**Kick-off: sub-micro digital servo with metal gears**

Builders of small model aircraft need a servo that moves a control surface from the receiver's pulses and keeps its gears after a hard landing. We plan 100,000 a year.

**Performance**
- Supply: 4.8 to 7.4 V from the receiver.
- At 7.4 V: 0.118 N m peak torque, 600 degrees/s unloaded, about 3.6 W at stall.
- Lasting load: 0.04 N m, or 0.4 kg on a 10 mm horn.
- Pulses of 1.0 to 2.0 ms must command at least 45 degrees each way.
- Free play at the shaft: at most 2 degrees with the motor held.

**Fit**
- Airframe opening: 20.1 x 8.5 mm.
- Two 1.7 mm mounting screws, 23.8 mm apart on the opening's long centre line.
- At most 18 mm below the mounting face, 12 mm above it and 31 mm long overall.
- At most 6.5 g without the lead and plug.
- Horns: 20-tooth, 3.9 mm spline, held by an M2 screw.
- Receiver header: three 0.64 mm square pins at 2.54 mm pitch, in the order ground, supply, signal. The lead must reach 130 mm.

**Handling and surroundings**
- Builders press the horn on with up to 40 N, on the bench or with the servo already hanging by its mounting in the airframe.
- The lead must stand a 20 N pull.
- Outdoor air, from dry to damp. No rain or immersion.

**Our shop**

We make small moulded and turned precision parts. Two limits matter here: our finest gear hob is module 0.3, and our glass-filled plastics do not fill walls under 0.8 mm.

---

Sizes are in mm. The output axis is x = y = 0, z rises from the base, and the lead leaves towards +x.

## What the horn and the builder do to it

I choose a 6 mm coreless motor: 15 ohm, 34,000 rpm and 0.95 mN m stall at 7.4 V. With 0.89 efficiency a mesh and five meshes, 0.118 N m needs a ratio of 0.118 / (0.00095 x 0.89^5) = 222. Speed allows at most 34,000 x 6 / 600 = 340. I take 266, which stalls at 0.14 N m. The parts must stand that, not just the rated peak. On a 10 mm horn it is a 14 N side load.

A 40 N push on the horn, with the servo hanging by its ears, tips the case about its motor end. The screw nearer the output then pulls 40 x 15.7 / 7.8 = 80 N.

## Fitting 266:1 into 8.2 mm

The case is 19.8 x 8.2, so no wheel can be much over 6.8 across.

| Choice | Taken | Rejected, and why |
|---|---|---|
| Tooth size | Module 0.15, and 0.2 at the output | Module 0.3 can be hobbed here, but a 6.8 wheel then has 21 teeth. With 12-tooth pinions that is 1.75 a mesh, so ten meshes |
| Gear axes | Four compound gears in turn on two pins | One axis each in a row: 3.4 + 3 x 4.2 + 4.5 = 20.5 between end centres, longer than the opening |
| Motor | Upright at the far end | Lying down, it needs a right-angle mesh to reach the vertical gears |
| Output's upper bearing | Plain bronze bush, 5.2 seat | A 4 x 7 ball bearing reaches 3.5 from the axis; pin A's bush begins at 3.0 |
| Case screws | Two | A third in a lead-end corner stands 4.3 from the output; the 3.55 gear room leaves 0.26 outside its thread |

The meshes are 9:36, 12:44, 20:36, 12:44 and 12:33. Pin A is 1.2 thick and stands 4.5 from the output; pin B is 0.8 thick and 4.2 further. Pin B sits 0.58 off the centre line. On the line, its 5.61 wheels would overlap the long screw's thread by 0.15.

## A screw that must pass two wheels

Even so, only 3.71 - 2.805 - 0.5 = 0.41 lies between the wheel tips on pin B and the long screw. No threaded wall fits there. The screw runs free in an open groove past the wheels, and its thread starts in a whole boss at z 17.3, above the third wheel. An M1 x 18.5 screw reaches 19.3 and has 2.0 of thread in the boss, lead-ins included. The first two wheels lie in wells in the deck to make this height. The other screw is M1 x 17, also with 2.0 of thread engaged.

## The output, from horn to potentiometer

At stall the output teeth carry 0.14 / 0.0033 = 42 N, or 45 N along the pressure line. Adding the horn's 14 N in the worst direction gives these bearing loads:

- **Upper bush:** about 55 N, 55 / (4.0 x 1.1) = 12.5 MPa on bronze.
- **Lower journal:** about 16 N, 16 / (1.6 x 1.2) = 8.3 MPa on nylon.

The output wheel is 2.0 wide. I estimate 450 MPa at its tooth roots and 1650 on its flanks at stall, both still to be tested. A lug under the wheel meets the case at 80 degrees each way, inside the potentiometer's 220 degrees. At stall it presses with 0.14 / 0.0023 = 61 N on 1.1 x 2.0, or 28 MPa. Together with the tooth load, that puts about 37 N on the lower journal, more than the horn does: 37 / (1.6 x 1.2) = 19 MPa, which the nylon has yet to prove.

The potentiometer grips a flat on the output's own stem, so the controller reads the shaft itself and not the motor.

## Materials and how each piece is made

The turret wall and the deck's sides are about 0.5 thick. That rules out our glass-filled grades, so the case is plain nylon: PA12, which swells far less than PA6 in damp air.

| Piece | Material | Process | What it asks of the shape |
|---|---|---|---|
| Top, middle and bottom case | PA12 | Injection moulding | Draft of 0.5 degrees, parting at the seams |
| Output gear | Stainless steel 420 | Metal injection moulding, turned, hardened, ground | Plain round journals |
| Four compound gears | 42CrMo4 | Metal injection moulding, reamed, hardened | Wheel and pinion in one piece |
| Output bush | Phosphor bronze | Turning | Seat and bore cut in one chucking |
| Two labels | PET film | Die cutting | Flat outline |
| Control board | FR4 | Etched and reflowed | 10 x 6.6, beside the motor, notched behind the lead's groove |

At 100,000 a year, moulds suit both the case and the fine teeth. One steel block in the middle case's mould forms the pin holes, motor pilot and tower, so their centres do not depend on how two mould halves meet.

We buy the motor with its brass pinion, the potentiometer, ground pins, the pin bush, a nylon thrust washer, screws and the lead with its plug.

## Eight wires and a pull on the lead

Three wires go to the potentiometer, two to the motor and three to the receiver. The potentiometer's wires have a loop of slack, so the board is soldered outside the case. The 150 mm lead leaves through a notch 0.8 high, its floor level with the board. Epoxy covers the joints and 2 mm of insulation: 3 x 3.14 x 0.8 x 2 = 15 mm2 of grip.

On the way into the airframe the 0.8 wires fold down beside the lower case, where the opening leaves only 20.1 - 19.66 = 0.44. A groove 0.55 deep, from the notch down to the lead-end bevel, makes that 0.99.

## Building it from the deck outwards

1. Press the pins into the deck. Bond the motor from below, centred by its nose.
2. Stack gears one to four, then the washer and the output gear.
3. Grease the gears. Lower the top cover, with both bushes already pressed in.
4. Turn the case over, back up the spline at neutral, and press the centred potentiometer onto the stem. The stem centres it while its glue sets.
5. Solder the wires, then bond the board and lead into the bottom cover.
6. Close the case, drive both screws from below and apply the labels.

For service the labels must be cut, because they bridge the lower seam. The motor is glued, so it is replaced together with the middle case.

## Verdict against the kick-off memo

| Target | Verdict |
|---|---|
| 0.118 N m at 7.4 V | Met by calculation: 0.14 |
| 600 degrees/s | Met by calculation: 766 before friction, about 720 expected |
| 3.6 W at stall | Met: 7.4² / 15 = 3.65, slightly less after the bridge's drop |
| 4.8 V supply | Met by calculation: 0.14 x 4.8 / 7.4 = 0.09 N m |
| 0.04 N m lasting | About 0.13 A and 0.27 W in the winding; temperature to be tested |
| 45 degrees each way | Room for 80; 1.0 to 2.0 ms is to command 50, set in the controller's program |
| Free play of 2 degrees | Teeth give 0.37; about 1.0 in all, and 1.0 + 0.4 = 1.4 when damp; both to be tested |
| Opening 20.1 x 8.5 | Met: 19.8 x 8.36 over the labels, with 0.99 for the lead's 0.8 wires |
| 18 below, 12 above, 31 long | Met: 15.8, 10.4 and 27.8 |
| Mounting screws, horn, receiver header | Met: 2.0 holes at 23.8, 20-tooth 3.9 spline with M2, 2.54 plug |
| 6.5 g | Met: 5.4 g without lead and plug |
| Lead reach of 130 | Met: about 146 outside the case |
| 20 N on the lead | About 30 N expected; to be tested |
| 40 N horn push on the bench | To be tested: the push falls on the edge of the flat base, where the lead-end bevel begins, so the case must be held level |
| 40 N horn push, hanging by the ears | 80 / 2.4 = 33 MPa under the long screw's head; to be tested damp, see below |
| Dry to damp air | Mesh contact, and rust on the greased steel gears, to be tested |
| Gears survive a hard landing | Sized for the motor's stall; landing shock to be tested |

**Weak spots**

- **Horn push in the airframe.** The long screw's thread should hold about 100 N against 80. Under a 1.7 head like the other screw's, though, 80 N on 1.32 mm2 would be 61 MPa, more than damp nylon carries without yielding. The long screw therefore has a wider head: 2.1 is the most that stays within the 8.2 width, and puts the 80 N on 2.4 mm2, or 33 MPa. A pull test in the damp PA12 case must prove both head and thread.
- **Gear bores.** They are reamed before hardening and not finished afterwards, with only 0.01 of play. The first lot must be gauged.
- **Damp nylon.** PA6 would move the gear centres apart by an estimated 0.06 at worst. Play would grow by 2 x 0.06 x tan 20° = 0.044 a mesh: 0.76 degrees at the output wheel and 0.42 from the other four, or 1.0 + 1.2 = 2.2 in all. The case is therefore unfilled PA12, which I estimate to swell a third as much. The centres then open by 0.02 and play grows by 0.25 + 0.14 = 0.4 degrees, while the long teeth should keep the contact ratio above 1.2. The stop, the bearings and the glued joints have still to be tested in PA12.
- **Tight running room.** The output wheel turns 0.08 inside the turret's wall. The fourth wheel passes the screw boss at 0.12 and, floated up, pin B's boss at 0.05. Moulding tolerances and damp swelling must be added up against these gaps before release.
- **No brake.** Only the motor and gear friction hold the surface when power is lost.

design.py (build123d, millimetres) builds the pieces and their assembly, and ends with product, the parts list, where each made piece names the folder of its shop programs. Its other words: bodies: what moves as one, the first standing still; joins: how the copies of a body hold; joints: a tree, each at 0 in the pose drawn; stops: copies that meet at the end of a range; couples: gears, screws, belts and cables; cables: drawn only; order: each copy with the way it comes from, and how far; show: about six seconds of the product at work; stands: false if it is held, hung or bolted down; mounted: what a wall, door or bench holds; part_of: the larger machine; in_place: wound, tied or threaded where it sits; yearly: how many are made in a year; spec: the ratings, loads, sizes and flows of such a product; drives: what moves each axis; tools: tool points with their payload. Part 1 of 2:

FILE: design.py
"""Sub-micro digital servo, 5.4 g: coreless motor, five metal spur meshes, potentiometer feedback."""

from functools import cache
from math import acos, asin, cos, degrees, hypot, pi, radians, sin, tan

from build123d import *


# ---- Case. The output axis is z; the lead leaves towards +x.
LENGTH, WIDTH, CORNER_R = 19.8, 8.2, 0.5
LEAD_END = WIDTH / 2
MOTOR_END = LEAD_END - LENGTH
MIDDLE = LEAD_END - LENGTH / 2
LOWER_SEAM, UPPER_SEAM, ROOF, TURRET_TOP = 7.9, 15.8, 20.2, 23.0
TOP_BEVEL, BOTTOM_BEVEL = (3.8, 1.9), (3.9, 2.5)  # long, deep
EAR_SPAN, EAR_WIDTH, EAR_T = 27.8, 8.1, 0.8
EAR_PITCH, EAR_HOLE = 23.8, 2.0  # for two 1.7 mm mounting screws
TURRET_R, LOBE_R, WAIST_R, WEB_TOP, WEB_STEP = 4.05, 2.5, 0.6, 21.4, 0.03
BLEND_R, BLEND_RUNOUT = 0.35, 60  # at the foot of turret and lobe, and the angle at which it runs out
RING_D, RING_H, RING_BORE = 6.2, 0.3, 4.2
BOSS_A_D, BOSS_B_D, BOSS_H = 2.1, 1.9, 0.5  # over the gear pins
DIMPLE_AT, DIMPLE_D, DIMPLE_DEPTH, DIMPLE_NUB = (-8.4, 1.3), 1.8, 0.12, 0.7
PIP_D, PIP_H = 0.6, 0.05
EDGE_R = 0.2
DRAFT = 0.5
# Plain nylon, since the shop's glass-filled grades won't fill the 0.5 walls at the turret and the screws
WALL, DECK_T, INNER_R = 0.6, 1.0, 0.25
LIP_PLAY, TOWER_PLAY = 0.05, 0.02  # each side, between the case parts, and at the tower that centres the top cover
RIM_FLARE, RIM_ANGLE = 0.4, 25  # lead-in of the bottom cover's rim
LIP_H, LIP_REACH, LIP_DRAFT = 0.6, 4.2, 5  # locates the top cover at the motor end
RIB, RIB_X = 0.8, -3.8  # ribs that key the potentiometer and hold the board
BAY_X = -9.4  # where the board's bay ends, beside the motor's sleeve
LEAD_IN, ROOM = 0.15, 0.1  # chamfers, and the gap between parts that must not touch
CEILING = ROOF - WALL
DECK_TOP = 15.15  # under the second wheel: the train is sunk, so that the long screw's boss has room above it
DECK_UNDER = DECK_TOP - DECK_T
LABEL_L, LABEL_H, LABEL_R, LABEL_T, LABEL_Z = 16.2, 10.2, 1.0, 0.08, 10.5

# ---- Case screws, M1 thread-forming, locked by the top cover's nylon
SCREWS = [(-14.65, -3.05), (-7.9, 3.05)]
SCREW_LENGTHS = (17, 18.5)  # each has 2 mm of thread: the first from the seam up, the second in a boss above the third wheel
SCREW_D, SCREW_PITCH, SCREW_THREAD = 1.0, 0.25, 4.0
HEAD_D, HEAD_H, HEAD_NOTCH_R, HEAD_SEAT = 1.7, 0.7, 1.15, 0.8
LONG_HEAD_D = 2.1  # spreads the pull of a push on the horn, and just stays within the case's width
SCREW_HOLE, PILOT_D, PILOT_EXTRA, COLUMN_R = 1.1, 0.8, 0.5, 1.05

# ---- Gear train, from the motor out: module, pinion teeth, wheel teeth
MESHES = {1: (0.15, 9, 36), 2: (0.15, 12, 44), 3: (0.15, 20, 36), 4: (0.15, 12, 44), 5: (0.2, 12, 33)}
PRESSURE_ANGLE, SHIFT = 20, 0.4  # pinions +SHIFT, wheels -SHIFT
# The centres are those of the dry mouldings. Damp heat opens them by about 0.02 in PA12, and the teeth are long:
# the contact ratio is 1.4 to 1.6 as drawn, over 1.2 at 0.04 further apart, and over 1.05 at 0.07.
PINION_ADDENDUM, WHEEL_ADDENDUM = 1.0, {1: 1.1, 2: 1.1, 3: 1.1, 4: 1.1, 5: 1.0}  # in modules
ROOT_START = 0.2  # in modules: each root is one full round, which begins so far short of the mating tip
BACKLASH = {1: 0.02, 2: 0.02, 3: 0.02, 4: 0.015, 5: 0.012}  # off the wheel's teeth; 0.4 deg in all at the output
FLANK_STEPS = 6  # spans of each flank's spline
CENTRES = {n: m * (pinion + wheel) / 2 for n, (m, pinion, wheel) in MESHES.items()}
RATIOS = {n: wheel / pinion for n, (m, pinion, wheel) in MESHES.items()}  # 266.2 : 1 in all
B_ANGLE = 188  # direction from pin A to pin B
MOTOR_ANGLE = 166  # direction from pin B to the motor


def polar(start, distance, angle):
    return (start[0] + distance * cos(radians(angle)), start[1] + distance * sin(radians(angle)))


OUTPUT = (0, 0)
PIN_A = polar(OUTPUT, CENTRES[5], 180)
PIN_B = polar(PIN_A, CENTRES[4], B_ANGLE)
MOTOR = polar(PIN_B, CENTRES[1], MOTOR_ANGLE)
# Each pin is pressed to the floor of its hole in the deck, and the top cover slips over its other end
PINS = {"A": dict(at=PIN_A, d=1.2, length=9, foot=13.6, press=0.03), "B": dict(at=PIN_B, d=0.8, length=6, foot=14.1, press=0.02)}
PIN_PLAY, PIN_GAP = 0.01, 0.1  # in a gear's bore, and over the pin's end
PIN_SLIP, PIN_LEAD_IN = 0.005, 0.08  # of its upper end in its seat
# At stall pin A's upper end bears 40 N in a bronze bush, and pin B's 12 N in a deep boss: 15 MPa at most in the nylon, 4 at the rated torque
PIN_BUSH_D, PIN_BUSH_L, PIN_BUSH_PRESS, PIN_B_SEAT = 3.0, 1.0, 0.06, 18.6
PIN_BOSS_R = 1.1  # round each pin, above and below the deck

# Compound gear n is the wheel of mesh n under the pinion of mesh n + 1.
# Such gears are usually hobbed, but the shop's finest hob is module 0.3, so wheel and pinion are one steel moulding
# Its pin, underside, length and wheel thickness. Each stack can float 0.15, and the wheels lie 0.25 apart
GEARS = {
    1: dict(pin=PINS["B"], z=14.95, length=1.4, face=0.5),
    2: dict(pin=PINS["A"], z=15.7, length=1.5, face=0.4),
    3: dict(pin=PINS["B"], z=16.35, length=2.1, face=0.6),
    4: dict(pin=PINS["A"], z=17.2, length=4.2, face=1.2),
}
TO_A, TO_B = B_ANGLE - 180, B_ANGLE
WHEEL_LOOKS = {1: MOTOR_ANGLE, 2: TO_B, 3: TO_A, 4: TO_B}  # a gap points at the driving pinion
PINION_LOOKS = {1: TO_A, 2: TO_B, 3: TO_A, 4: 0}  # a tooth points at the driven wheel
BORE_CHAMFER, TIP_ROOM = 0.06, 0.2  # at each bore, and between the nylon and the wheels on pin B
WELL_FLOOR = GEARS[1]["z"] - TIP_ROOM
STACK_FLOAT = PIN_B_SEAT - GEARS[3]["z"] - GEARS[3]["length"]
SCREW_BOSS_FOOT = GEARS[3]["z"] + GEARS[3]["face"] + STACK_FLOAT + TIP_ROOM  # where the long screw's thread begins

# ---- Output gear. Spline: 3.9 mm, 20 teeth, as micro servo horns have it; M2 horn screw.
TIP, SPLINE_D, SPLINE_TEETH, SPLINE_CHAMFER = 26.2, 3.9, 20, 0.35
SPLINE_DEPTH, SPLINE_LAND, SPLINE_RUNOUT = 0.18, 0.08, 0.2
SPLINE_FOOT, NECK_D, COLLAR_TOP = 23.6, 3.5, 23.2
HORN_THREAD, HORN_PITCH = 2.0, 0.4
HORN_THREAD_L, HORN_DRILL_L = 3.6, 4.6
# At stall the wheel's roots bear 450 MPa and its flanks 1650; at the rated torque 130 and 880.
WHEEL_Z, WHEEL_FACE = 19.4, 2.0
SHANK_D, SHANK_FOOT = 2.0, 16.3  # between the wheel and the lower bearing
UPPER_BORE, LOWER_BORE, JOURNAL_PLAY = 4.0, 1.6, 0.01  # reamed bores for the ground journals
COLLAR_D, STEM_D = UPPER_BORE - JOURNAL_PLAY, LOWER_BORE - JOURNAL_PLAY
STEM_FOOT, FLAT_L, FLAT_AT, FLAT_RAMP = 12.05, 2.2, 0.47, 0.3  # the stem's flat for the potentiometer, and its lead-in
BEARING_R, BEARING_TOP = 1.4, 15.5  # the lower bearing's boss on the deck
BUSH_D, BUSH_L, BUSH_Z, BUSH_PRESS, BUSH_TAPER = 5.2, 1.2, 21.5, 0.09, (0.08, 0.25)  # leaves the output 0.1 of end float
TURRET_CEILING, TURRET_ROOM_R, LOBE_ROOM_R = 21.55, 3.55, 1.8
WASHER_D, WASHER_BORE, WASHER_T = 3.2, 2.1, 0.2
STOP_INNER, STOP_OUTER, STOP_ANGLE, STOP_L = 1.75, 2.85, 15, 2.2  # the stop lug under the wheel: radii, half its angle, length
TRAVEL = 80  # each way to the stops; pulses of 0.9 to 2.1 ms command 60
TOWER_TOP, TOWER_SLOT = WHEEL_Z - WASHER_T, 2.3  # carries the washer and the stop track

MOTOR_D, MOTOR_L, MOTOR_FACE, MOTOR_SHAFT_D, MOTOR_SHAFT_L, MOTOR_SHAFT_PLAY = 6.0, 12.0, 13.8, 0.8, 2.3, 0.01
MOTOR_NOSE_D, MOTOR_NOSE_H, MOTOR_TAB_X, MOTOR_TAB_Y, MOTOR_TAB_H = 2.0, 0.8, 1.6, 1.2, 0.8
MOTOR_PINION_L, DISH_D = 1.4, 4.2
NOSE_PLAY, GLUE_GAP = 0.01, 0.08  # the nose centres the motor in the deck, and the can is glued
WINDING_D, WINDING_L, WINDING_T, WINDING_Z = 5.1, 9.0, 0.35, 0.8
MOTOR_FOOT = MOTOR_FACE - MOTOR_L
POT_W, POT_H, POT_ROTOR_D, POT_WIPER_D = 6.6, 2.2, 4.0, 5.0
POT_HOLE, POT_FLAT = 1.58, 0.45  # 0.01 tight on the stem and 0.025 across its flat, so the wiper follows without lost motion
POT_PLAY, POT_FLOAT = 0.05, 0.15  # of the rotor in its housing: across, and each way along the shaft
POT_TAB_X, POT_TAB_PITCH, POT_TAB_L, TAB_T, TAB_W = -2.9, 1.6, 1.4, 0.2, 0.8
POT_Z = DECK_UNDER - POT_H
BOARD_L, BOARD_W, BOARD_T, BOARD_R, BOARD_X, BOARD_TOP, BOARD_PLAY = 10.0, 6.6, 0.8, 0.3, -1.65, 7.1, 0.05
BOARD_Z = BOARD_TOP - BOARD_T
LEAD_PAD_L = 1.4
LEAD_PADS = [(0.7, -0.7), (0.7, 0.25), (0.7, 1.2)]  # on top: ground, supply, signal
POT_PADS = [(-5.5, -1.3), (-5.5, 0), (-5.5, 1.3)]  # on top: 3.3 V, wiper, ground
MOTOR_PADS = [(-5.6, -0.8), (-5.6, 0.8)]  # underneath
INNER_WIRE_D = 0.5
LOOP_X, LOOP_Z, LOOP_R = 0.5, 10.15, 1.5  # slack in the potentiometer's wires, so that the board is soldered outside the case

# ---- Lead, 150 long, and its JR plug: three sockets at 2.54 pitch for 0.64 square pins
WIRE_D = 0.8
NOTCH_H, NOTCH_W = LOWER_SEAM - BOARD_TOP, 3 * WIRE_D + ROOM  # its floor is level with the board
GROOVE_D = 0.55  # below the notch: the airframe's opening leaves 0.44 beside the lower case, and the wires need 0.8
BEAD_X, BEAD_W, BEAD_H, BEAD_R = -0.2, 3.2, 1.2, 0.4  # the adhesive that takes a pull on the lead
WIRE_Z = BOARD_TOP + WIRE_D / 2
# The lead's coil at every half turn: centre x, y, z, radius, and the heading and dip of its axis.
COIL = [
    (4.5, -3.1, 11.0, 5.4, 56, -38), (8.1, -2.0, 10.2, 5.1, 57, -16), (10.8, -1.4, 10.1, 4.7, 35, 3),
    (13.5, -1.5, 9.1, 4.4, 18, 14), (16.2, -1.5, 8.3, 4.2, 15, 22), (18.1, -1.4, 7.4, 4.2, 17, 23),
    (20.2, -1.1, 6.6, 4.2, 20, 31), (21.8, -1.0, 5.5, 4.2, 20, 29), (23.3, -1.0, 5.0, 4.0, 18, 33),
    (25.0, -1.6, 4.5, 3.8, 12, 29), (26.2, -2.3, 4.1, 3.5, 15, 38), (26.9, -2.6, 2.9, 3.2, 15, 37),
]
COIL_STEPS = 42  # of an eighth of a turn
TAIL, TAIL_WAY = [(29.0, -0.6, 7.4), (30.0, -1.5, 6.0), (30.5, -2.6, 5.0)], (0.3, 1.0, -0.1)  # where the wires part for the plug
PLUG_L, PLUG_W, PLUG_T, PLUG_PITCH, HEADER_PIN = 14.0, 7.9, 2.6, 2.54, 0.64
PLUG_KEY, PLUG_KEY_L, PLUG_STEP, PLUG_MOUTH, PLUG_NOSE, PLUG_PIN_HOLE = 0.65, 9.4, 0.2, 2.0, 0.8, 1.0
WINDOW_X, WINDOW_L, LATCH_L, LATCH_W = 8.2, 2.0, 3.6, 1.2
CONTACT_X, CONTACT_BOX_L, CONTACT_W, CRIMP_D, CONTACT_PLAY = 3.0, 4.8, 1.6, 1.2, 0.04
PLUG_PLACE = Location((30.4, 3.0, 4.53), (-28, 47, 123))


def lean(height):
    """How far a drafted wall moves in over that height."""
    return height * tan(radians(DRAFT))


def level(z):
    return Plane.XY.offset(z)


def drafted(outline, start, end, angle=DRAFT):
    """The outline, drawn from one height to another with its sides leaning in."""
    prisms = []
    for face in outline.faces():
        with BuildPart(mode=Mode.PRIVATE) as prism:
            with BuildSketch(level(start)):
                add(face)
            extrude(amount=end - start)
            draft(prism.faces().filter_by(Axis.Z, reverse=True), level(start), angle if end > start else -angle)
        prisms.append(prism.part)
    return prisms


def case_outline(inset, corner=CORNER_R):
    """The case in plan, so far inside its outline at the upper seam."""
    with BuildSketch(mode=Mode.PRIVATE) as outline:
        with Locations((MIDDLE, 0)):
            RectangleRounded(LENGTH - 2 * inset, WIDTH - 2 * inset, corner)
    return outline.sketch


def screw_lands(radius):
    """A round land about each case screw, run out into the nearest walls."""
    with BuildSketch(mode=Mode.PRIVATE) as lands:
        with Locations((SCREWS[0][0] + radius, SCREWS[0][1] + radius)):
            RectangleRounded(WIDTH / 2, WIDTH / 2, radius, align=Align.MAX)
        with Locations((SCREWS[1][0], SCREWS[1][1] + WIDTH / 4)):
            SlotCenterToCenter(WIDTH / 2, 2 * radius, rotation=90)
    return lands.sketch


def screw_groove():
    """Beside the wheels the long screw lies free in a groove between two cheeks, open towards the gears."""
    with BuildSketch(mode=Mode.PRIVATE) as groove:
        with Locations(SCREWS[1]):
            Circle(SCREW_HOLE / 2)
            Rectangle(SCREW_HOLE, COLUMN_R, align=(Align.CENTER, Align.MAX))
            with Locations((0, -SCREW_D / 2)):
                Rectangle(2 * COLUMN_R, COLUMN_R, align=(Align.CENTER, Align.MAX))
    return groove.sketch


def sector(inner, outer, angle):
    """Part of a ring about the output axis, angle to each side of +x."""
    with BuildSketch(mode=Mode.PRIVATE) as ring:
        with BuildLine():
            near, far = (CenterArc(OUTPUT, radius, -angle, 2 * angle) for radius in (inner, outer))
            Line(near @ 0, far @ 0)
            Line(near @ 1, far @ 1)
        make_face()
    return ring.sketch


def wheel_tip(mesh):
    module, _, teeth = MESHES[mesh]
    return module * (teeth + 2 * (WHEEL_ADDENDUM[mesh] - SHIFT))


def involute_gear(module, teeth, shift, addendum, mating_addendum, backlash, turn):
    """The outline of a spur gear with full round roots, and a tooth that points turn degrees from +x."""
    pressure, pitch = radians(PRESSURE_ANGLE), module * teeth / 2
    base, tip, foot = pitch * cos(pressure), pitch + module * (shift + addendum), pitch + module * (shift - mating_addendum + ROOT_START)
    thickness = module * (pi / 2 + 2 * shift * tan(pressure)) - backlash

    def flank(middle, side):
        """Points from the foot to the tip; inside the base circle the flank is radial."""
        for step in range(FLANK_STEPS + 1):
            radius = foot + (tip - foot) * step / FLANK_STEPS
            roll = acos(min(base / radius, 1))
            half_tooth = thickness / (2 * pitch) + tan(pressure) - pressure - (tan(roll) - roll)
            yield polar(OUTPUT, radius, middle + side * degrees(half_tooth))

    with BuildSketch(mode=Mode.PRIVATE) as gear:
        with BuildLine():
            flanks = [[Spline(*flank(turn + k * 360 / teeth, side)) for side in (-1, 1)] for k in range(teeth)]
            for (leading, trailing), (following, _) in zip(flanks, flanks[1:] + flanks[:1]):
                Line(leading @ 1, trailing @ 1)
                TangentArc(trailing @ 0, following @ 0, tangent=-(trailing % 0))
        make_face()
    return gear.sketch


def pinion_outline(mesh, towards):
    module, teeth, _ = MESHES[mesh]
    return involute_gear(module, teeth, SHIFT, PINION_ADDENDUM, WHEEL_ADDENDUM[mesh], 0, towards)


def wheel_outline(mesh, towards):
    module, _, teeth = MESHES[mesh]
    return involute_gear(module, teeth, -SHIFT, WHEEL_ADDENDUM[mesh], PINION_ADDENDUM, BACKLASH[mesh], towards + 180 / teeth)


SEAM_INSET = lean(UPPER_SEAM - LOWER_SEAM)  # the sides lean in from the upper seam to the base
GROOVE_X = LEAD_END - SEAM_INSET - GROOVE_D  # the floor of the lead's groove
UP = (Align.CENTER, Align.CENTER, Align.MIN)
DOWN = (Align.CENTER, Align.CENTER, Align.MAX)


def rib_outline(inset, reach):
    """Two corner posts and two side ribs, which reach inward from that inset."""
    side = WIDTH / 2 - inset - reach / 2
    with BuildSketch(mode=Mode.PRIVATE) as ribs:
        with Locations((side, side), (side, -side)):
            RectangleRounded(reach, reach, EDGE_R)
        with Locations((RIB_X, side), (RIB_X, -side)):
            RectangleRounded(RIB, reach, EDGE_R)
    return ribs.sketch


def bevel_wedge(end, face, bevel, inset=0.0):
    """What a bevel takes off the corner at x = end, z = face; with inset, its inner face."""
    along, up = bevel[0] * (1 if end < MIDDLE else -1), bevel[1] * (1 if face < LOWER_SEAM else -1)
    reach = 2 + inset * hypot(*bevel) / (bevel[0] * bevel[1])
    with BuildPart(mode=Mode.PRIVATE) as wedge:
        with BuildSketch(Plane.XZ):
            with BuildLine():
                Polyline((end - along, face - up), (end + along * reach, face - up), (end - along, face + up * reach), close=True)
            make_face()
        extrude(amount=WIDTH, both=True)
    return wedge.part


def web_outline(inset):
    """The web runs along the common tangents of turret and lobe."""
    slant = 90 + degrees(asin((TURRET_R - LOBE_R) / CENTRES[5]))
    with BuildSketch(mode=Mode.PRIVATE) as plan:
        Polygon(polar(OUTPUT, TURRET_R - inset, slant), polar(PIN_A, LOBE_R - inset, slant),
                polar(PIN_A, LOBE_R - inset, -slant), polar(OUTPUT, TURRET_R - inset, -slant), align=None)
    return plan.sketch


@cache
def make_top_cover():
    with BuildPart() as turret:
        for at, radius in ((OUTPUT, TURRET_R), (PIN_A, LOBE_R)):
            with Locations((*at, CEILING)):
                Cone(radius, radius - lean(TURRET_TOP - CEILING), TURRET_TOP - CEILING, align=UP)
        fillet([e for e in turret.edges() if e.bounding_box().size.Z > WALL and abs(e.center().Y) > 1], WAIST_R)
        fillet(turret.edges().group_by(Axis.Z)[-1], EDGE_R)

    with BuildPart() as web:
        add(drafted(web_outline(WEB_STEP), CEILING, WEB_TOP))
        fillet(web.edges().group_by(Axis.Z)[-1].filter_by(Axis.Y, reverse=True), EDGE_R)

    # The blend runs out where the turret is flush with the sides.
    with BuildPart() as blend:
        with BuildSketch(mode=Mode.PRIVATE) as plan:
            add(web_outline(2 * WEB_STEP))
            for at, radius in ((OUTPUT, TURRET_R), (PIN_A, LOBE_R)):
                with Locations(at):
                    Circle(radius - 2 * WEB_STEP)
        add(drafted(plan.sketch, CEILING, ROOF + 2 * BLEND_R))
        with Locations((*OUTPUT, ROOF)):
            Cylinder(WIDTH, ROOM, align=DOWN)
        fillet(blend.faces().filter_by(Plane.XY).sort_by(Axis.Z)[-2].inner_wires()[0].edges(), BLEND_R)
        add(drafted(case_outline(ROOM, WIDTH / 4), ROOF - ROOM, ROOF + 2 * BLEND_R, BLEND_RUNOUT), mode=Mode.INTERSECT)

    with BuildPart() as ears:
        with BuildSketch(level(UPPER_SEAM)):
            with Locations((MIDDLE, 0)):
                SlotOverall(EAR_SPAN, EAR_WIDTH)
                with GridLocations(EAR_PITCH, 0, 2, 1):
                    Circle(EAR_HOLE / 2, mode=Mode.SUBTRACT)
        extrude(amount=EAR_T)
        fillet(ears.faces().sort_by(Axis.Z)[-1].outer_wire().edges(), EDGE_R)

    with BuildPart() as bosses:
        for at, z, diameter, height in ((OUTPUT, TURRET_TOP, RING_D, RING_H), (PIN_A, TURRET_TOP, BOSS_A_D, BOSS_H), (PIN_B, ROOF, BOSS_B_D, BOSS_H)):
            with Locations((*at, z - EDGE_R)):
                Cylinder(diameter / 2, height + EDGE_R, align=UP)
        fillet([s.edges().sort_by(Axis.Z)[-1] for s in bosses.solids()], EDGE_R)

    # The gear room, with its screw bosses, bush seats and pin holes
    with BuildPart() as room:
        add(drafted(case_outline(WALL, INNER_R), UPPER_SEAM, CEILING))
        fillet(room.edges().group_by(Axis.Z)[-1], LEAD_IN)
        add(drafted(screw_lands(COLUMN_R), UPPER_SEAM, CEILING, -DRAFT), mode=Mode.SUBTRACT)
        add(bevel_wedge(MOTOR_END, ROOF, TOP_BEVEL, WALL), mode=Mode.SUBTRACT)
        add(drafted(screw_groove(), SCREW_BOSS_FOOT, UPPER_SEAM, -DRAFT))
        wheel_room = wheel_tip(3) / 2 + TIP_ROOM + lean(SCREW_BOSS_FOOT - UPPER_SEAM)
        for at, radius, start, end in ((PIN_B, wheel_room, UPPER_SEAM, SCREW_BOSS_FOOT), (PIN_A, TURRET_ROOM_R, UPPER_SEAM, WHEEL_Z),
                                       (OUTPUT, TURRET_ROOM_R, UPPER_SEAM, TURRET_CEILING), (PIN_A, LOBE_ROOM_R, CEILING, TURRET_CEILING)):
            with Locations((*at, start)):
                Cone(radius, radius - lean(end - start), end - start, align=UP)
        with Locations((*OUTPUT, TURRET_CEILING)):
            Cylinder(BUSH_D / 2, BUSH_Z + BUSH_L - TURRET_CEILING, align=UP)
            Cone(BUSH_D / 2 + ROOM, BUSH_D / 2, ROOM, align=UP)
            Cylinder(RING_BORE / 2, TIP - TURRET_CEILING, align=UP)
        with Locations((*PIN_A, TURRET_CEILING)):
            seat = (PIN_BUSH_D - PIN_BUSH_PRESS) / 2
            Cylinder(seat, PIN_BUSH_L, align=UP)
            Cone(seat + PIN_LEAD_IN, seat, PIN_LEAD_IN, align=UP)
        with Locations((*PIN_B, PIN_B_SEAT)):
            Cylinder(PIN_BOSS_R, CEILING - PIN_B_SEAT, align=UP, mode=Mode.SUBTRACT)
            seat = (PINS["B"]["d"] + PIN_SLIP) / 2
            Cone(seat + PIN_LEAD_IN, seat, PIN_LEAD_IN, align=UP)
        for pin, z, play in ((PINS["A"], TURRET_CEILING, ROOM), (PINS["B"], PIN_B_SEAT, PIN_SLIP)):
            with Locations((*pin["at"], z)):
                Cylinder((pin["d"] + play) / 2, pin["foot"] + pin["length"] + PIN_GAP - z, align=UP)
        for at, length, foot in zip(SCREWS, SCREW_LENGTHS, (UPPER_SEAM, SCREW_BOSS_FOOT)):
            with Locations((*at, foot)):
                Cylinder(PILOT_D / 2, HEAD_SEAT + length + PILOT_EXTRA - foot, align=UP)
                Cone(SCREW_HOLE / 2, PILOT_D / 2, LEAD_IN, align=UP)

    with BuildPart() as cover:
        add(drafted(case_outline(0), UPPER_SEAM, ROOF))
        add(bevel_wedge(MOTOR_END, ROOF, TOP_BEVEL), mode=Mode.SUBTRACT)
        fillet([e for e in cover.edges() if e.bounding_box().min.Z > UPPER_SEAM + EAR_T], EDGE_R)
        add([turret.part, web.part, ears.part])
        add(blend.part)
        with BuildSketch(level(ROOF)):
            with Locations(DIMPLE_AT):
                Circle(DIMPLE_D / 2)
                Circle(DIMPLE_NUB / 2, mode=Mode.SUBTRACT)
        extrude(amount=-DIMPLE_DEPTH, mode=Mode.SUBTRACT)
        with Locations((*SCREWS[1], ROOF)):
            Cone(PIP_D / 2, PIP_D / 4, PIP_H, align=UP)
        add(bosses.part)
        add(room.part, mode=Mode.SUBTRACT)
    return cover.part


def deck_wells():
    """The room in the deck for the first two wheels, the motor's pinion, the long screw and the output's stem."""
    with BuildPart(mode=Mode.PRIVATE) as wells:
        for at, radius, floor in ((PIN_B, wheel_tip(1) / 2 + TIP_ROOM, WELL_FLOOR), (PIN_A, wheel_tip(2) / 2 + TIP_ROOM, DECK_TOP),
                                  (MOTOR, DISH_D / 2, MOTOR_FACE + MOTOR_NOSE_H)):
            with Locations((*at, floor)):
                Cylinder(radius, UPPER_SEAM - floor, align=UP)
        with BuildSketch(level(WELL_FLOOR)):
            add(screw_groove())
        extrude(amount=UPPER_SEAM - WELL_FLOOR)
        with BuildSketch(level(DECK_TOP)):
            with Locations((-WIDTH / 2, 0)):
                SlotCenterToCenter(WIDTH, TOWER_SLOT)
        extrude(amount=UPPER_SEAM - DECK_TOP)
    return wells.part


@cache
def make_middle_case():
    inner = SEAM_INSET + WALL

    # The tower locates the top cover, carries the thrust washer and stops the output
    with BuildPart() as tower:
        with BuildSketch(level(UPPER_SEAM)):
            Circle(TURRET_ROOM_R - TOWER_PLAY)
            with Locations(PIN_A):
                Circle(wheel_tip(4) / 2 + 2 * ROOM, mode=Mode.SUBTRACT)
            with Locations((-WIDTH / 2, 0)):
                SlotCenterToCenter(WIDTH, TOWER_SLOT, mode=Mode.SUBTRACT)
        extrude(amount=TOWER_TOP - UPPER_SEAM, taper=DRAFT)
        chamfer(tower.edges().group_by(Axis.Z)[-1].sort_by(SortBy.LENGTH)[-1], LEAD_IN)
        with BuildSketch(level(TOWER_TOP)) as track:
            add(sector(STOP_INNER - ROOM, STOP_OUTER + ROOM, TRAVEL + STOP_ANGLE))
            fillet(track.vertices(), ROOM)
        extrude(amount=-STOP_L, mode=Mode.SUBTRACT)

    # The lip round the motor end of the deck
    with BuildPart() as lip:
        add(drafted(case_outline(WALL + LIP_PLAY), UPPER_SEAM, UPPER_SEAM + LIP_H, LIP_DRAFT))
        with BuildSketch(level(UPPER_SEAM)):
            add(case_outline(2 * WALL + LIP_PLAY))
            with Locations((MOTOR_END + LIP_REACH, 0)):
                Rectangle(LENGTH, WIDTH, align=(Align.MIN, Align.CENTER))
            with Locations((MIDDLE, SCREWS[0][1] + COLUMN_R + LEAD_IN)):
                Rectangle(LENGTH, WIDTH, align=(Align.CENTER, Align.MAX))
        extrude(amount=LIP_H, mode=Mode.SUBTRACT)

    # Pockets for the motor, and for the potentiometer and the board's parts
    with BuildPart() as pockets:
        with BuildSketch(mode=Mode.PRIVATE) as bay:
            add(case_outline(inner))
            with Locations((BAY_X, 0)):
                Rectangle(LENGTH, WIDTH, align=(Align.MAX, Align.CENTER), mode=Mode.SUBTRACT)
            with Locations((SCREWS[1][0] - COLUMN_R / 2, MOTOR[1])):
                Rectangle(LENGTH, WIDTH, align=(Align.MAX, Align.MIN), mode=Mode.SUBTRACT)
            with Locations(MOTOR):
                Circle(MOTOR_D / 2 + WALL + ROOM, mode=Mode.SUBTRACT)
            add(screw_lands(COLUMN_R), mode=Mode.SUBTRACT)
        add(drafted(bay.sketch, LOWER_SEAM, DECK_UNDER))
        add(drafted(rib_outline(inner - EDGE_R, RIB + EDGE_R), LOWER_SEAM, DECK_UNDER, -DRAFT), mode=Mode.SUBTRACT)
        for pin in PINS.values():
            with Locations((*pin["at"], DECK_UNDER)):
                Cylinder(PIN_BOSS_R, DECK_UNDER - pin["foot"] + WALL, align=DOWN, mode=Mode.SUBTRACT)
        seat = (MOTOR_D + GLUE_GAP) / 2
        with Locations((*MOTOR, LOWER_SEAM)):
            Cone(seat + lean(MOTOR_FACE - LOWER_SEAM), seat, MOTOR_FACE - LOWER_SEAM, align=UP)
            Cone(seat + EDGE_R, seat, 2 * EDGE_R, align=UP)
        add(drafted(sector(STOP_INNER, STOP_OUTER, TRAVEL - STOP_ANGLE), DECK_UNDER, TOWER_TOP - STOP_L - DECK_T))

    with BuildPart() as case:
        add(drafted(case_outline(0), UPPER_SEAM, LOWER_SEAM))
        add([tower.part, lip.part])
        add(pockets.part, mode=Mode.SUBTRACT)
        # Tongues locate the bottom cover and keep the board down
        with BuildSketch(mode=Mode.PRIVATE) as tongues:
            add(rib_outline(inner + LIP_PLAY, RIB - LIP_PLAY))
            corner = inner + LIP_PLAY + RIB / 2
            with Locations((MOTOR_END + corner, WIDTH / 2 - corner)):
                RectangleRounded(RIB, RIB, EDGE_R)
        add(drafted(tongues.sketch, LOWER_SEAM, BOARD_TOP + BOARD_PLAY, LIP_DRAFT))
        # The wells, gear seats, pin holes, the motor's pilot, the lower bearing and the screw holes
        add(deck_wells(), mode=Mode.SUBTRACT)
        for gear in (GEARS[1], GEARS[2]):
            pin = gear["pin"]
            with Locations((*pin["at"], gear["z"])):
                Cylinder(PIN_BOSS_R, gear["z"] - DECK_UNDER, align=DOWN)
                hole = (pin["d"] - pin["press"]) / 2
                Cylinder(hole, gear["z"] - pin["foot"], align=DOWN, mode=Mode.SUBTRACT)
                Cone(hole, hole + PIN_LEAD_IN, PIN_LEAD_IN, align=DOWN, mode=Mode.SUBTRACT)
        with Locations((*MOTOR, MOTOR_FACE)):
            pilot = (MOTOR_NOSE_D + NOSE_PLAY) / 2
            Cylinder(pilot, MOTOR_NOSE_H, align=UP, mode=Mode.SUBTRACT)
            Cone(pilot + LEAD_IN, pilot, LEAD_IN, align=UP, mode=Mode.SUBTRACT)
        with Locations((*OUTPUT, BEARING_TOP)):
            Cylinder(BEARING_R, BEARING_TOP - DECK_TOP, align=DOWN)
            Cylinder(LOWER_BORE / 2, BEARING_TOP - DECK_UNDER, align=DOWN, mode=Mode.SUBTRACT)
            Cone(LOWER_BORE / 2, LOWER_BORE / 2 + LEAD_IN, LEAD_IN, align=DOWN, mode=Mode.SUBTRACT)
        with Locations(*[(*at, LOWER_SEAM) for at in SCREWS]):
            Cylinder(SCREW_HOLE / 2, UPPER_SEAM - LOWER_SEAM, align=UP, mode=Mode.SUBTRACT)
            Cone(SCREW_HOLE / 2 + ROOM, SCREW_D / 2, LEAD_IN, align=UP, mode=Mode.SUBTRACT)
    return case.part


def lead_way():
    """The notch that the lead leaves by and the groove below it, with a round lip over which the wires fold down."""
    with BuildPart(mode=Mode.PRIVATE) as way:
        with BuildSketch(Plane.XZ):
            with BuildLine():
                CenterArc((GROOVE_X - LEAD_IN, BOARD_TOP - LEAD_IN), LEAD_IN, 0, 90)
                Polyline((GROOVE_X, BOARD_TOP - LEAD_IN), (GROOVE_X - lean(BOARD_TOP), 0), (LENGTH, 0), (LENGTH, UPPER_SEAM),
                         (0, UPPER_SEAM), (0, BOARD_TOP), (GROOVE_X - LEAD_IN, BOARD_TOP))
            make_face()
        extrude(amount=WIDTH, both=True)
        with BuildSketch(mode=Mode.PRIVATE) as plan:
            Rectangle(2 * WIDTH, NOTCH_W)
        add(drafted(plan.sketch, LOWER_SEAM, WALL, -DRAFT), mode=Mode.INTERSECT)
    return way.part


@cache
def make_bottom_cover():
    inner = SEAM_INSET + WALL
    base_end = LEAD_END - lean(UPPER_SEAM)

    # The inside: ribs end under the board, and one would catch the motor if its glue let go
    with BuildPart() as room:
        add(drafted(case_outline(inner, INNER_R), LOWER_SEAM, WALL))
        fillet(room.edges().group_by(Axis.Z)[0], LEAD_IN)
        add(drafted(case_outline(inner - LEAD_IN, INNER_R + LEAD_IN), LOWER_SEAM, LOWER_SEAM - RIM_FLARE, RIM_ANGLE))
        add(drafted(screw_lands(COLUMN_R), LOWER_SEAM, WALL, -DRAFT), mode=Mode.SUBTRACT)
        add(drafted(rib_outline(inner - EDGE_R, RIB + EDGE_R), BOARD_Z, WALL, -DRAFT), mode=Mode.SUBTRACT)
        with BuildSketch(mode=Mode.PRIVATE) as groove_wall:
            with Locations((GROOVE_X - WALL, 0)):
                Rectangle(WIDTH, NOTCH_W + 2 * WALL, align=(Align.MIN, Align.CENTER))
        add(drafted(groove_wall.sketch, BOARD_TOP, WALL, -DRAFT), mode=Mode.SUBTRACT)
        add(bevel_wedge(base_end, 0, BOTTOM_BEVEL, WALL), mode=Mode.SUBTRACT)
        with BuildSketch():
            add(screw_lands(HEAD_NOTCH_R + WALL))
        extrude(amount=HEAD_SEAT + WALL, mode=Mode.SUBTRACT)
        with BuildSketch():
            with Locations(MOTOR):
                Rectangle(WIDTH / 2, WALL, align=(Align.MAX, Align.CENTER))
        extrude(amount=MOTOR_FOOT - 3 * ROOM, mode=Mode.SUBTRACT)

    with BuildPart() as cover:
        add(drafted(case_outline(SEAM_INSET, CORNER_R - SEAM_INSET), LOWER_SEAM, 0))
        add(bevel_wedge(base_end, 0, BOTTOM_BEVEL), mode=Mode.SUBTRACT)
        fillet([e for e in cover.edges() if e.bounding_box().max.Z < LOWER_SEAM / 2], EDGE_R)
        add(room.part, mode=Mode.SUBTRACT)
        with BuildSketch():
            add(screw_lands(HEAD_NOTCH_R))
        extrude(amount=HEAD_SEAT, mode=Mode.SUBTRACT)
        with Locations(*SCREWS):
            Cylinder(SCREW_HOLE / 2, LOWER_SEAM, align=UP, mode=Mode.SUBTRACT)
        add(lead_way(), mode=Mode.SUBTRACT)
    return cover.part


@cache
def make_label():
    with BuildPart() as label:
        with BuildSketch():
            RectangleRounded(LABEL_L, LABEL_H, LABEL_R)
        extrude(amount=LABEL_T)
    return label.part


@cache
def make_gear(n):
    # Compound gear n, greased, free on its pin
    sizes = GEARS[n]
    with BuildPart() as gear:
        with BuildSketch():
            add(wheel_outline(n, WHEEL_LOOKS[n]))
        extrude(amount=sizes["face"])
        with BuildSketch(level(sizes["face"])):
            add(pinion_outline(n + 1, PINION_LOOKS[n]))
        extrude(amount=sizes["length"] - sizes["face"])
        Hole((sizes["pin"]["d"] + PIN_PLAY) / 2)
        chamfer(gear.faces().sort_by(Axis.Z)[0].inner_wires()[0].edges(), BORE_CHAMFER)
    return gear.part


def spline_grooves(foot):
    """The vee grooves between the spline's teeth, from that height to the tip."""
    with BuildPart(mode=Mode.PRIVATE) as grooves:
        with BuildSketch(level(foot)):
            with PolarLocations(SPLINE_D / 2 - SPLINE_DEPTH, SPLINE_TEETH):
                Polygon((0, -SPLINE_LAND / 2), (SPLINE_DEPTH, -SPLINE_LAND / 2 - SPLINE_DEPTH), (SPLINE_DEPTH, SPLINE_LAND / 2 + SPLINE_DEPTH), (0, SPLINE_LAND / 2), align=None)
        extrude(amount=TIP - foot)
    return grooves.part


def stem_flat(at):
    """What the flat, so far from the axis, and its lead-in take off the stem."""
    with BuildPart(mode=Mode.PRIVATE) as flat:
        with BuildSketch(Plane.XZ):
            Polygon((at - LEAD_IN, STEM_FOOT), (SHANK_D, STEM_FOOT), (SHANK_D, STEM_FOOT + FLAT_L),
                    (at, STEM_FOOT + FLAT_L), (at, STEM_FOOT + FLAT_RAMP), align=None)
        extrude(amount=SHANK_D, both=True)
    return flat.part


@cache
def make_output_gear():
    with BuildPart() as gear:
        with BuildSketch(Plane.XZ):
            Polygon((0, STEM_FOOT), (STEM_D / 2 - LEAD_IN, STEM_FOOT), (STEM_D / 2, STEM_FOOT + LEAD_IN), (STEM_D / 2, SHANK_FOOT),
                    (SHANK_D / 2 - lean(WHEEL_Z - SHANK_FOOT), SHANK_FOOT), (SHANK_D / 2, WHEEL_Z), (COLLAR_D / 2, WHEEL_Z),
                    (COLLAR_D / 2, COLLAR_TOP - LEAD_IN), (COLLAR_D / 2 - LEAD_IN, COLLAR_TOP), (NECK_D / 2, COLLAR_TOP), (NECK_D / 2, SPLINE_FOOT),
                    (SPLINE_D / 2, SPLINE_FOOT + SPLINE_RUNOUT), (SPLINE_D / 2, TIP - SPLINE_CHAMFER), (SPLINE_D / 2 - SPLINE_CHAMFER, TIP), (0, TIP), align=None)
        revolve(axis=Axis.Z)
        add(spline_grooves(SPLINE_FOOT), mode=Mode.SUBTRACT)
        with BuildSketch(level(WHEEL_Z)):
            add(wheel_outline(5, 180))
        extrude(amount=WHEEL_FACE)
        with Locations((0, 0, TIP)):
            Cylinder(HORN_THREAD / 2, HORN_THREAD_L, align=DOWN, mode=Mode.SUBTRACT)
            Cone(HORN_THREAD / 2, HORN_THREAD / 2 + ROOM, ROOM, align=DOWN, mode=Mode.SUBTRACT)
            Cylinder((HORN_THREAD - HORN_PITCH) / 2, HORN_DRILL_L, align=DOWN, mode=Mode.SUBTRACT)
        # The flat that turns the potentiometer, and the stop lug
        add(stem_flat(FLAT_AT), mode=Mode.SUBTRACT)
        with BuildSketch(level(WHEEL_Z)):
            add(sector(STOP_INNER, STOP_OUTER, STOP_ANGLE))
        extrude(amount=-STOP_L)
    return gear.part


@cache
def make_bush():
    # Upper bearing of the output, knurled outside and pressed against a shoulder
    with BuildPart() as bush:
        Cylinder((BUSH_D + BUSH_PRESS) / 2, BUSH_L, align=UP)
        chamfer(bush.edges().sort_by(Axis.Z)[-1], *BUSH_TAPER, reference=bush.faces().sort_by(Axis.Z)[-1])
        Hole(UPPER_BORE / 2)
        chamfer(bush.edges().group_by(Axis.Z)[0].sort_by(SortBy.RADIUS)[0], ROOM)
    return bush.part


# ---- Bought parts

def make_washer():
    with BuildPart() as washer:
        Cylinder(WASHER_D / 2, WASHER_T, align=UP)
        Hole(WASHER_BORE / 2)
    return washer.part


def make_pin(sizes):
    with BuildPart() as pin:
        Cylinder(sizes["d"] / 2, sizes["length"], align=UP)
        chamfer(pin.edges().filter_by(GeomType.CIRCLE), sizes["d"] / 10)
    return pin.part


def make_pin_bush():
    with BuildPart() as bush:
        Cylinder(PIN_BUSH_D / 2, PIN_BUSH_L, align=UP)
        Hole((PINS["A"]["d"] + PIN_SLIP) / 2)
        chamfer(bush.edges().filter_by(GeomType.CIRCLE), BORE_CHAMFER)
    return bush.part


def make_screw(length, head_d=HEAD_D):
    with BuildPart() as screw:
        Cylinder(head_d / 2, HEAD_H, align=UP)
        fillet(screw.edges().sort_by(Axis.Z)[-1], HEAD_H / 2)
        Cylinder(SCREW_D / 2, length, align=DOWN)
        chamfer(screw.edges().sort_by(Axis.Z)[0], LEAD_IN)
        with BuildSketch(level(HEAD_H)):
            Rectangle(HEAD_D * 2 / 3, SCREW_D / 4)
            Rectangle(SCREW_D / 4, HEAD_D * 2 / 3)
        extrude(amount=-HEAD_H * 2 / 3, mode=Mode.SUBTRACT)
    return screw.part

def make_motor_can():
    """Can, magnet and brush cap with two solder tabs; its front face is z = 0."""
    with BuildPart() as can:
        Cylinder(MOTOR_D / 2, MOTOR_L, align=DOWN)
        chamfer(can.edges().filter_by(GeomType.CIRCLE), EDGE_R)
        Cylinder(MOTOR_NOSE_D / 2, MOTOR_NOSE_H, align=UP)
        chamfer(can.edges().sort_by(Axis.Z)[-1], ROOM)
        with Locations((MOTOR_TAB_X, MOTOR_TAB_Y, -MOTOR_L), (MOTOR_TAB_X, -MOTOR_TAB_Y, -MOTOR_L)):
            Box(TAB_T, TAB_W, MOTOR_TAB_H, align=DOWN)
        with Locations((0, 0, ROOM - WINDING_Z)):
            Cylinder(WINDING_D / 2 + ROOM, WINDING_L + 2 * ROOM, align=DOWN, mode=Mode.SUBTRACT)
        Cylinder(WINDING_D / 2 - WINDING_T - ROOM, WINDING_L - ROOM, align=DOWN)
        with Locations((0, 0, MOTOR_NOSE_H)):
            Cylinder((MOTOR_SHAFT_D + MOTOR_SHAFT_PLAY) / 2, MOTOR_NOSE_H + WINDING_L, align=DOWN, mode=Mode.SUBTRACT)
    return can.part


def make_motor_rotor():
    """Shaft, commutator disc and the hollow winding."""
    with BuildPart() as rotor:
        with Locations((0, 0, -WINDING_Z)):
            Cylinder(WINDING_D / 2, WINDING_L, align=DOWN)
            Hole(WINDING_D / 2 - WINDING_T, WINDING_L - WINDING_Z)
        with Locations((0, 0, MOTOR_SHAFT_L)):
            Cylinder(MOTOR_SHAFT_D / 2, MOTOR_SHAFT_L + WINDING_Z + WINDING_L, align=DOWN)
    return rotor.part


def make_motor_pinion():
    """The stock brass pinion, which the motor's maker hobs and fits."""
    with BuildPart() as pinion:
        with BuildSketch():
            add(pinion_outline(1, MOTOR_ANGLE - 180))
        extrude(amount=MOTOR_PINION_L)
        Hole(MOTOR_SHAFT_D / 2)
    return pinion.part


def make_pot_body():
    """Housing with the carbon track and three solder tabs."""
    with BuildPart() as body:
        with BuildSketch():
            Circle(POT_W / 2)
            Rectangle(POT_W / 2, POT_W, align=(Align.MAX, Align.CENTER))
            Circle((POT_ROTOR_D + POT_PLAY) / 2, mode=Mode.SUBTRACT)
        extrude(amount=POT_H)
        chamfer(body.faces().sort_by(Axis.Z)[-1].outer_wire().edges(), LEAD_IN)
        with Locations((0, 0, POT_H / 2)):
            Cylinder((POT_WIPER_D + ROOM) / 2, POT_H / 3 + 2 * POT_FLOAT, mode=Mode.SUBTRACT)
        with Locations((POT_TAB_X, 0)), GridLocations(0, POT_TAB_PITCH, 1, 3):
            Box(TAB_T, TAB_W, POT_TAB_L, align=DOWN)
    return body.part


def make_pot_rotor():
    """Wiper carrier with a D-hole that grips a 1.6 mm shaft."""
    with BuildPart() as rotor:
        with Locations((0, 0, POT_H / 2)):
            Cylinder(POT_ROTOR_D / 2, POT_H - 2 * POT_FLOAT)
            Cylinder(POT_WIPER_D / 2, POT_H / 3)
        with BuildSketch():
            Circle(POT_HOLE / 2)
            with Locations((POT_FLAT, 0)):
                Rectangle(POT_HOLE, POT_HOLE, align=(Align.MIN, Align.CENTER), mode=Mode.SUBTRACT)
        extrude(amount=POT_H, mode=Mode.SUBTRACT)
        chamfer(rotor.faces().sort_by(Axis.Z)[-1].inner_wires()[0].edges(), LEAD_IN)
    return rotor.part


@cache
def make_board():
    # Laid on the bottom cover's ribs and fixed there by the lead's adhesive; the middle case's tongues close over it
    with BuildPart() as board:
        with BuildSketch():
            RectangleRounded(BOARD_L, BOARD_W, BOARD_R)
            with Locations((BOARD_L / 2 - GROOVE_D, 0)):  # clears the wall behind the lead's groove
                Rectangle(BOARD_L, NOTCH_W + 2 * (WALL + ROOM), align=(Align.MIN, Align.CENTER), mode=Mode.SUBTRACT)
        extrude(amount=BOARD_T)
    return board.part


def make_bead():
    """Adhesive over the lead's solder joints and 2 mm of its insulation, bonded to the board and the end wall."""
    # The three wires lie embedded in it
    with BuildPart() as bead:
        with Locations((BEAD_X, LEAD_PADS[1][1], BOARD_TOP)):
            Box(LEAD_END - WALL - lean(UPPER_SEAM - BOARD_TOP) - BEAD_X, BEAD_W, BEAD_H, align=(Align.MIN, Align.CENTER, Align.MIN))
        fillet(bead.edges().group_by(Axis.Z)[-1] + bead.edges().filter_by(Axis.Z).group_by(Axis.X)[0], BEAD_R)
    return bead.part


def make_plug_housing():
    """The wires enter at x = 0; the latches lie on -z, the two key chamfers on +z."""
    with BuildPart() as plug:
        Box(PLUG_L, PLUG_W, PLUG_T, align=(Align.MIN, Align.CENTER, Align.CENTER))
        with BuildSketch(Plane.YZ.offset(PLUG_L)):
            with Locations((PLUG_W / 2, PLUG_T / 2), (-PLUG_W / 2, PLUG_T / 2)):
                RegularPolygon(PLUG_KEY, 4)
            with Locations((0, PLUG_T / 2)):
                Rectangle(PLUG_W, 2 * PLUG_STEP)
        extrude(amount=-PLUG_KEY_L, mode=Mode.SUBTRACT)
        with BuildSketch(Plane.YZ):
            with GridLocations(PLUG_PITCH, 0, 3, 1):
                Rectangle(PLUG_MOUTH, PLUG_MOUTH)
        extrude(amount=PLUG_L - PLUG_KEY_L - WALL, mode=Mode.SUBTRACT)
        with BuildSketch(Plane.YZ):
            with GridLocations(PLUG_PITCH, 0, 3, 1):
                Rectangle(CONTACT_W + CONTACT_PLAY, CONTACT_W + CONTACT_PLAY)
        extrude(amount=PLUG_L - PLUG_NOSE, mode=Mode.SUBTRACT)
        with BuildSketch(Plane.YZ):
            with GridLocations(PLUG_PITCH, 0, 3, 1):
                Rectangle(PLUG_PIN_HOLE, PLUG_PIN_HOLE)
        extrude(amount=PLUG_L, mode=Mode.SUBTRACT)
        with BuildSketch(level(-PLUG_T / 2)):
            with Locations((WINDOW_X + WINDOW_L, 0)), GridLocations(0, PLUG_PITCH, 1, 3):
                Rectangle(WINDOW_L + LATCH_L, CONTACT_W + CONTACT_PLAY, align=(Align.MAX, Align.CENTER))
            with Locations((WINDOW_X, 0)), GridLocations(0, PLUG_PITCH, 1, 3):
                Rectangle(LATCH_L, LATCH_W, align=(Align.MAX, Align.CENTER), mode=Mode.SUBTRACT)
        extrude(amount=PLUG_T / 2, mode=Mode.SUBTRACT)
    return plug.part


def make_contact():
    """Socket box and crimp barrel, in the housing's own coordinates."""
    front = PLUG_L - PLUG_NOSE
    with BuildPart() as contact:
        with BuildSketch(Plane.YZ.offset(front)):
            Rectangle(CONTACT_W, CONTACT_W)
        extrude(amount=-CONTACT_BOX_L)
        with BuildSketch(Plane.YZ.offset(CONTACT_X)):
            Circle(CRIMP_D / 2)
        extrude(amount=front - CONTACT_X)
        with BuildSketch(Plane.YZ.offset(front)):
            Rectangle(HEADER_PIN, HEADER_PIN)
        extrude(amount=WALL - CONTACT_BOX_L, mode=Mode.SUBTRACT)
    return contact.part


# ---- Places

def label_place(side):
    return Location((MIDDLE, side * (WIDTH / 2 - lean(UPPER_SEAM - LABEL_Z)), LABEL_Z), (-side * (90 + DRAFT), 0, 0))


def gear_place(n):
    return Location((*GEARS[n]["pin"]["at"], GEARS[n]["z"]))


def coil_point(turn, across):
    """A point of the coiled lead, so many turns from its start and so far across the ribbon."""
    k = min(int(2 * turn), len(COIL) - 2)
    f = 2 * turn - k
    x, y, z, radius, heading, dip = (a + f * (b - a) for a, b in zip(COIL[k], COIL[k + 1]))
    return (Pos(x, y, z) * Rot(Z=heading) * Rot(Y=dip) * Rot(X=-360 * turn) * Pos(across, 0, -radius)).position


def run(point, way):
    return ["case", list(point), list(Vector(way).normalized())]


def lead_wire(k):
    """Wire k of the lead (0 ground, 1 supply, 2 signal), from its pad through notch and coil into its contact."""
    across, socket = (k - 1) * WIRE_D, (1 - k) * PLUG_PITCH
    turns = [n / 8 for n in range(1, COIL_STEPS + 1)]
    mouth, crimp = ((PLUG_PLACE * Pos(x, socket, 0)).position for x in (0, CONTACT_X))
    return [run((LEAD_PADS[k][0] - LEAD_PAD_L / 2, LEAD_PADS[k][1], WIRE_Z), (1, 0, 0)),
            *[run((x, across, LOWER_SEAM - NOTCH_H / 2), (1, 0, 0)) for x in (LEAD_END - WALL, LEAD_END)],
            *[run(coil_point(t, across), coil_point(t + 0.05, across) - coil_point(t - 0.05, across)) for t in turns],
            run(TAIL[k], TAIL_WAY), run(mouth, crimp - mouth), run(crimp, crimp - mouth)]


def pot_wire(k):
    tab, (pad_x, pad_y) = (k - 1) * POT_TAB_PITCH, POT_PADS[k]
    return [run((POT_TAB_X, tab, LOOP_Z + LOOP_R), (1, 0, 0)), run((LOOP_X, tab, LOOP_Z + LOOP_R), (1, 0, 0)),
            run((LOOP_X + LOOP_R, tab, LOOP_Z), (0, 0, -1)), run((LOOP_X, tab, LOOP_Z - LOOP_R), (-1, 0, 0)),
            run((pad_x + LOOP_R, pad_y, LOOP_Z - LOOP_R), (-1, 0, 0)), run((pad_x, pad_y, BOARD_TOP), (0, 0, -1))]


def motor_wire(k):
    tab = (MOTOR[0] + MOTOR_TAB_X, MOTOR[1] + (2 * k - 1) * MOTOR_TAB_Y, MOTOR_FOOT - MOTOR_TAB_H / 2)
    return [run(tab, (1, 0, 0)), run((*MOTOR_PADS[k], BOARD_Z), (0, 0, 1))]


if __name__ == "__main__":
    label, contact = make_label(), make_contact()
    assembly = Compound(children=[
        Location() * make_middle_case(),  # Middle case-1
        Location() * make_top_cover(),  # Top cover-1
        Location() * make_bottom_cover(),  # Bottom cover-1
        Location((*SCREWS[0], HEAD_SEAT), (180, 0, 0)) * make_screw(SCREW_LENGTHS[0]),  # Case screw-1
        Location((*SCREWS[1], HEAD_SEAT), (180, 0, 0)) * make_screw(SCREW_LENGTHS[1], LONG_HEAD_D),  # Long case screw-1
        *[label_place(side) * label for side in (-1, 1)],  # Label
        Location((*OUTPUT, BUSH_Z)) * make_bush(),  # Output bush-1
        Location((*PIN_A, TURRET_CEILING)) * make_pin_bush(),  # Pin bush-1
        Location() * make_output_gear(),  # Output gear-1
        Location((*OUTPUT, TOWER_TOP)) * make_washer(),  # Thrust washer-1
        Location((*PIN_A, PINS["A"]["foot"])) * make_pin(PINS["A"]),  # Gear pin A-1
        Location((*PIN_B, PINS["B"]["foot"])) * make_pin(PINS["B"]),  # Gear pin B-1
        gear_place(1) * make_gear(1),  # First gear-1
        gear_place(2) * make_gear(2),  # Second gear-1
        gear_place(3) * make_gear(3),  # Third gear-1
        gear_place(4) * make_gear(4),  # Fourth gear-1
        Location((*MOTOR, MOTOR_FACE + MOTOR_SHAFT_L - MOTOR_PINION_L)) * make_motor_pinion(),  # Motor pinion-1
        Location((*MOTOR, MOTOR_FACE)) * make_motor_can(),  # Motor can-1
        Location((*MOTOR, MOTOR_FACE)) * make_motor_rotor(),  # Motor rotor-1
        Location((*OUTPUT, POT_Z)) * make_pot_body(),  # Potentiometer body-1
        Location((*OUTPUT, POT_Z)) * make_pot_rotor(),  # Potentiometer rotor-1
        Location((BOARD_X, 0, BOARD_Z)) * make_board(),  # Control board-1
        Location() * make_bead(),  # Lead adhesive-1
        PLUG_PLACE * make_plug_housing(),  # Plug housing-1
        *[PLUG_PLACE * Pos(0, k * PLUG_PITCH, 0) * contact for k in (1, 0, -1)],  # Socket contact
    ])

NAMES = {1: "First", 2: "Second", 3: "Third", 4: "Fourth"}
CASE = {"material": "PA12", "finish": "#232426 plastic"}
STEEL = {"material": "alloy steel 42CrMo4", "finish": "steel"}
MOTOR_UNIT = "coreless brushed DC motor 0612, 7.4 V 15 ohm, 34000 rpm, 0.95 mN m stall, with brass pinion, 9 teeth of module 0.15"
POT_UNIT = "hollow-shaft rotary potentiometer 5 kohm linear, 220 deg, press-on D-hole 1.6"
PLUG_UNIT = "JR servo lead 150 mm with plug, 3 pins at 2.54 mm, 3 A"
ABOVE, BELOW = [0, 0, 1], [0, 0, -1]


def hinge(name, at, z):
    return {"name": name, "type": "hinge", "on": "case", "moves": name, "at": [*at, z], "axis": [0, 0, 1]}


def case_screw(length, head_d=HEAD_D):
    return {"bought": f"thread-forming pan head screw M1 x {length}, head {head_d}, cross recess", "material": "cold-heading steel C10C", "finish": "nickel",
            "threads": [{"male": True, "d": SCREW_D, "pitch": -SCREW_PITCH, "from": [0, 0, SCREW_THREAD - length], "to": [0, 0, -length]}]}


product = {
    "name": "Sub-micro digital metal gear servo, 5.4 g",
    "yearly": 100000,
    "part_of": "model aircraft",
    "stands": False,
    "mounted": ["Top cover-1"],  # screwed to the airframe by its ears
    "pieces": {
        "Top cover": {"folder": "top_cover", **CASE},
        "Middle case": {"folder": "middle_case", **CASE},
        "Bottom cover": {"folder": "bottom_cover", **CASE},
        "Label": {"folder": "label", "material": "PET", "finish": "#9a9c98 plastic"},
        "Output gear": {"folder": "output_gear", "material": "stainless steel 420", "finish": "stainless steel"},
        "Output bush": {"folder": "output_bush", "material": "phosphor bronze", "finish": "bronze"},
        **{f"{name} gear": {"folder": f"gear_{n}", **STEEL} for n, name in NAMES.items()},
        "Control board": {"folder": "control_board", "material": "FR4", "finish": "green"},
        **{f"Gear pin {name}": {"bought": f"hardened ground dowel pin {pin['d']} x {pin['length']}", "material": "bearing steel 100Cr6", "finish": "steel"}
           for name, pin in PINS.items()},
        "Pin bush": {"bought": "sintered bronze plain bush 1.2 x 3 x 1", "material": "sintered bronze", "finish": "bronze"},
        "Thrust washer": {"bought": "nylon shim washer 2.1 x 3.2 x 0.2", "material": "PA6", "finish": "white plastic"},
        "Case screw": case_screw(SCREW_LENGTHS[0]),
        "Long case screw": case_screw(SCREW_LENGTHS[1], LONG_HEAD_D),
        "Motor can": {"bought": MOTOR_UNIT, "material": "steel DC01", "finish": "nickel", "grams": 1.1},
        "Motor rotor": {"bought": MOTOR_UNIT, "material": "copper", "finish": "copper", "grams": 0.25},
        "Motor pinion": {"bought": MOTOR_UNIT, "material": "brass C360", "finish": "brass"},
        "Potentiometer body": {"bought": POT_UNIT, "material": "PBT-GF30", "finish": "#2f8f4e plastic", "grams": 0.2},
        "Potentiometer rotor": {"bought": POT_UNIT, "material": "acetal (POM)", "finish": "black plastic", "grams": 0.05},
        "Lead adhesive": {"bought": "epoxy potting resin, a bead of 0.015 ml", "material": "epoxy resin", "finish": "black plastic"},
        "Plug housing": {"bought": PLUG_UNIT, "material": "PBT-GF30", "finish": "#2b2c2e plastic", "grams": 0.2},
        "Socket contact": {"bought": PLUG_UNIT, "material": "phosphor bronze", "finish": "gold", "grams": 0.05},
    },
    "bodies": {
        "case": ["Middle case-1"],
        "output": ["Output gear-1", "Potentiometer rotor-1"],
        **{f"gear {n}": [f"{name} gear-1"] for n, name in NAMES.items()},
        "rotor": ["Motor rotor-1", "Motor pinion-1"],
    },
    "joins": [
        ["Gear pin A-1", "Middle case-1", "press"],
        ["Gear pin B-1", "Middle case-1", "press"],
        ["Output bush-1", "Top cover-1", "press"],
        ["Pin bush-1", "Top cover-1", "press"],
        ["Potentiometer rotor-1", "Output gear-1", "press"],
        ["Motor can-1", "Middle case-1", "glue"],
        ["Potentiometer body-1", "Middle case-1", "glue"],
        *[["Lead adhesive-1", part, "glue"] for part in ("Control board-1", "Bottom cover-1")],
        *[[f"Label-{k}", part, "glue"] for k in (1, 2) for part in ("Middle case-1", "Bottom cover-1")],
    ],
    "joints": [
        {**hinge("output", OUTPUT, BUSH_Z), "range": [-TRAVEL, TRAVEL]},
        *[hinge(f"gear {n}", gear["pin"]["at"], gear["z"] + gear["length"] / 2) for n, gear in GEARS.items()],
        hinge("rotor", MOTOR, MOTOR_FACE),
    ],
    "stops": [{"joint": "output", "at": at, "between": ["Output gear-1", "Middle case-1"]} for at in (-TRAVEL, TRAVEL)],
    "couples": [
        {"follows": "gear 4", "drive": "output", "ratio": -RATIOS[5], "between": ["Fourth gear-1", "Output gear-1"]},
        {"follows": "gear 3", "drive": "gear 4", "ratio": -RATIOS[4], "between": ["Third gear-1", "Fourth gear-1"]},
        {"follows": "gear 2", "drive": "gear 3", "ratio": -RATIOS[3], "between": ["Second gear-1", "Third gear-1"]},
        {"follows": "gear 1", "drive": "gear 2", "ratio": -RATIOS[2], "between": ["First gear-1", "Second gear-1"]},
        {"follows": "rotor", "drive": "gear 1", "ratio": -RATIOS[1], "between": ["Motor pinion-1", "First gear-1"]},
    ],
    # The motor gives 2.0 mN m an ampere, through 266.2 : 1 at 0.89 a mesh: 0.088 N m and 440 deg/s at 4.8 V, 0.138 N m and 720 deg/s at 7.4 V.
    "drives": [{"joint": "output", "by": ["Motor can-1", "Motor rotor-1"], "rated": 0.04, "peak": 0.118, "speed": 600, "brake": False}],
    "tools": [{"on": "Output gear-1", "at": [*OUTPUT, TIP], "payload_kg": 0.4}],
    # Supply: 4.8 to 7.4 V from the receiver, red and black wires (30 AWG, 1 A) to J1; 0.48 A at stall.
    # Logic: 3.3 V, 5 mA, from regulator U3, for controller U1, the bridge's inputs and the potentiometer.
    # Motor: H-bridge U2 (11 V, 1.8 A), two wires from J3. Potentiometer: three wires from J2, its wiper to U1's converter.
    # Command: white wire through R1 to U1. It has no brake and no stop button: pulling the plug cuts the drive.
    "cables": [
        *[{"d": WIRE_D, "finish": colour, "through": lead_wire(k)} for k, colour in enumerate(("#151517 plastic", "#e23a2c plastic", "#e2dec8 plastic"))],
        *[{"d": INNER_WIRE_D, "finish": colour, "through": pot_wire(k)} for k, colour in enumerate(("red plastic", "yellow plastic", "black plastic"))],
        *[{"d": INNER_WIRE_D, "finish": colour, "through": motor_wire(k)} for k, colour in enumerate(("blue plastic", "red plastic"))],
    ],
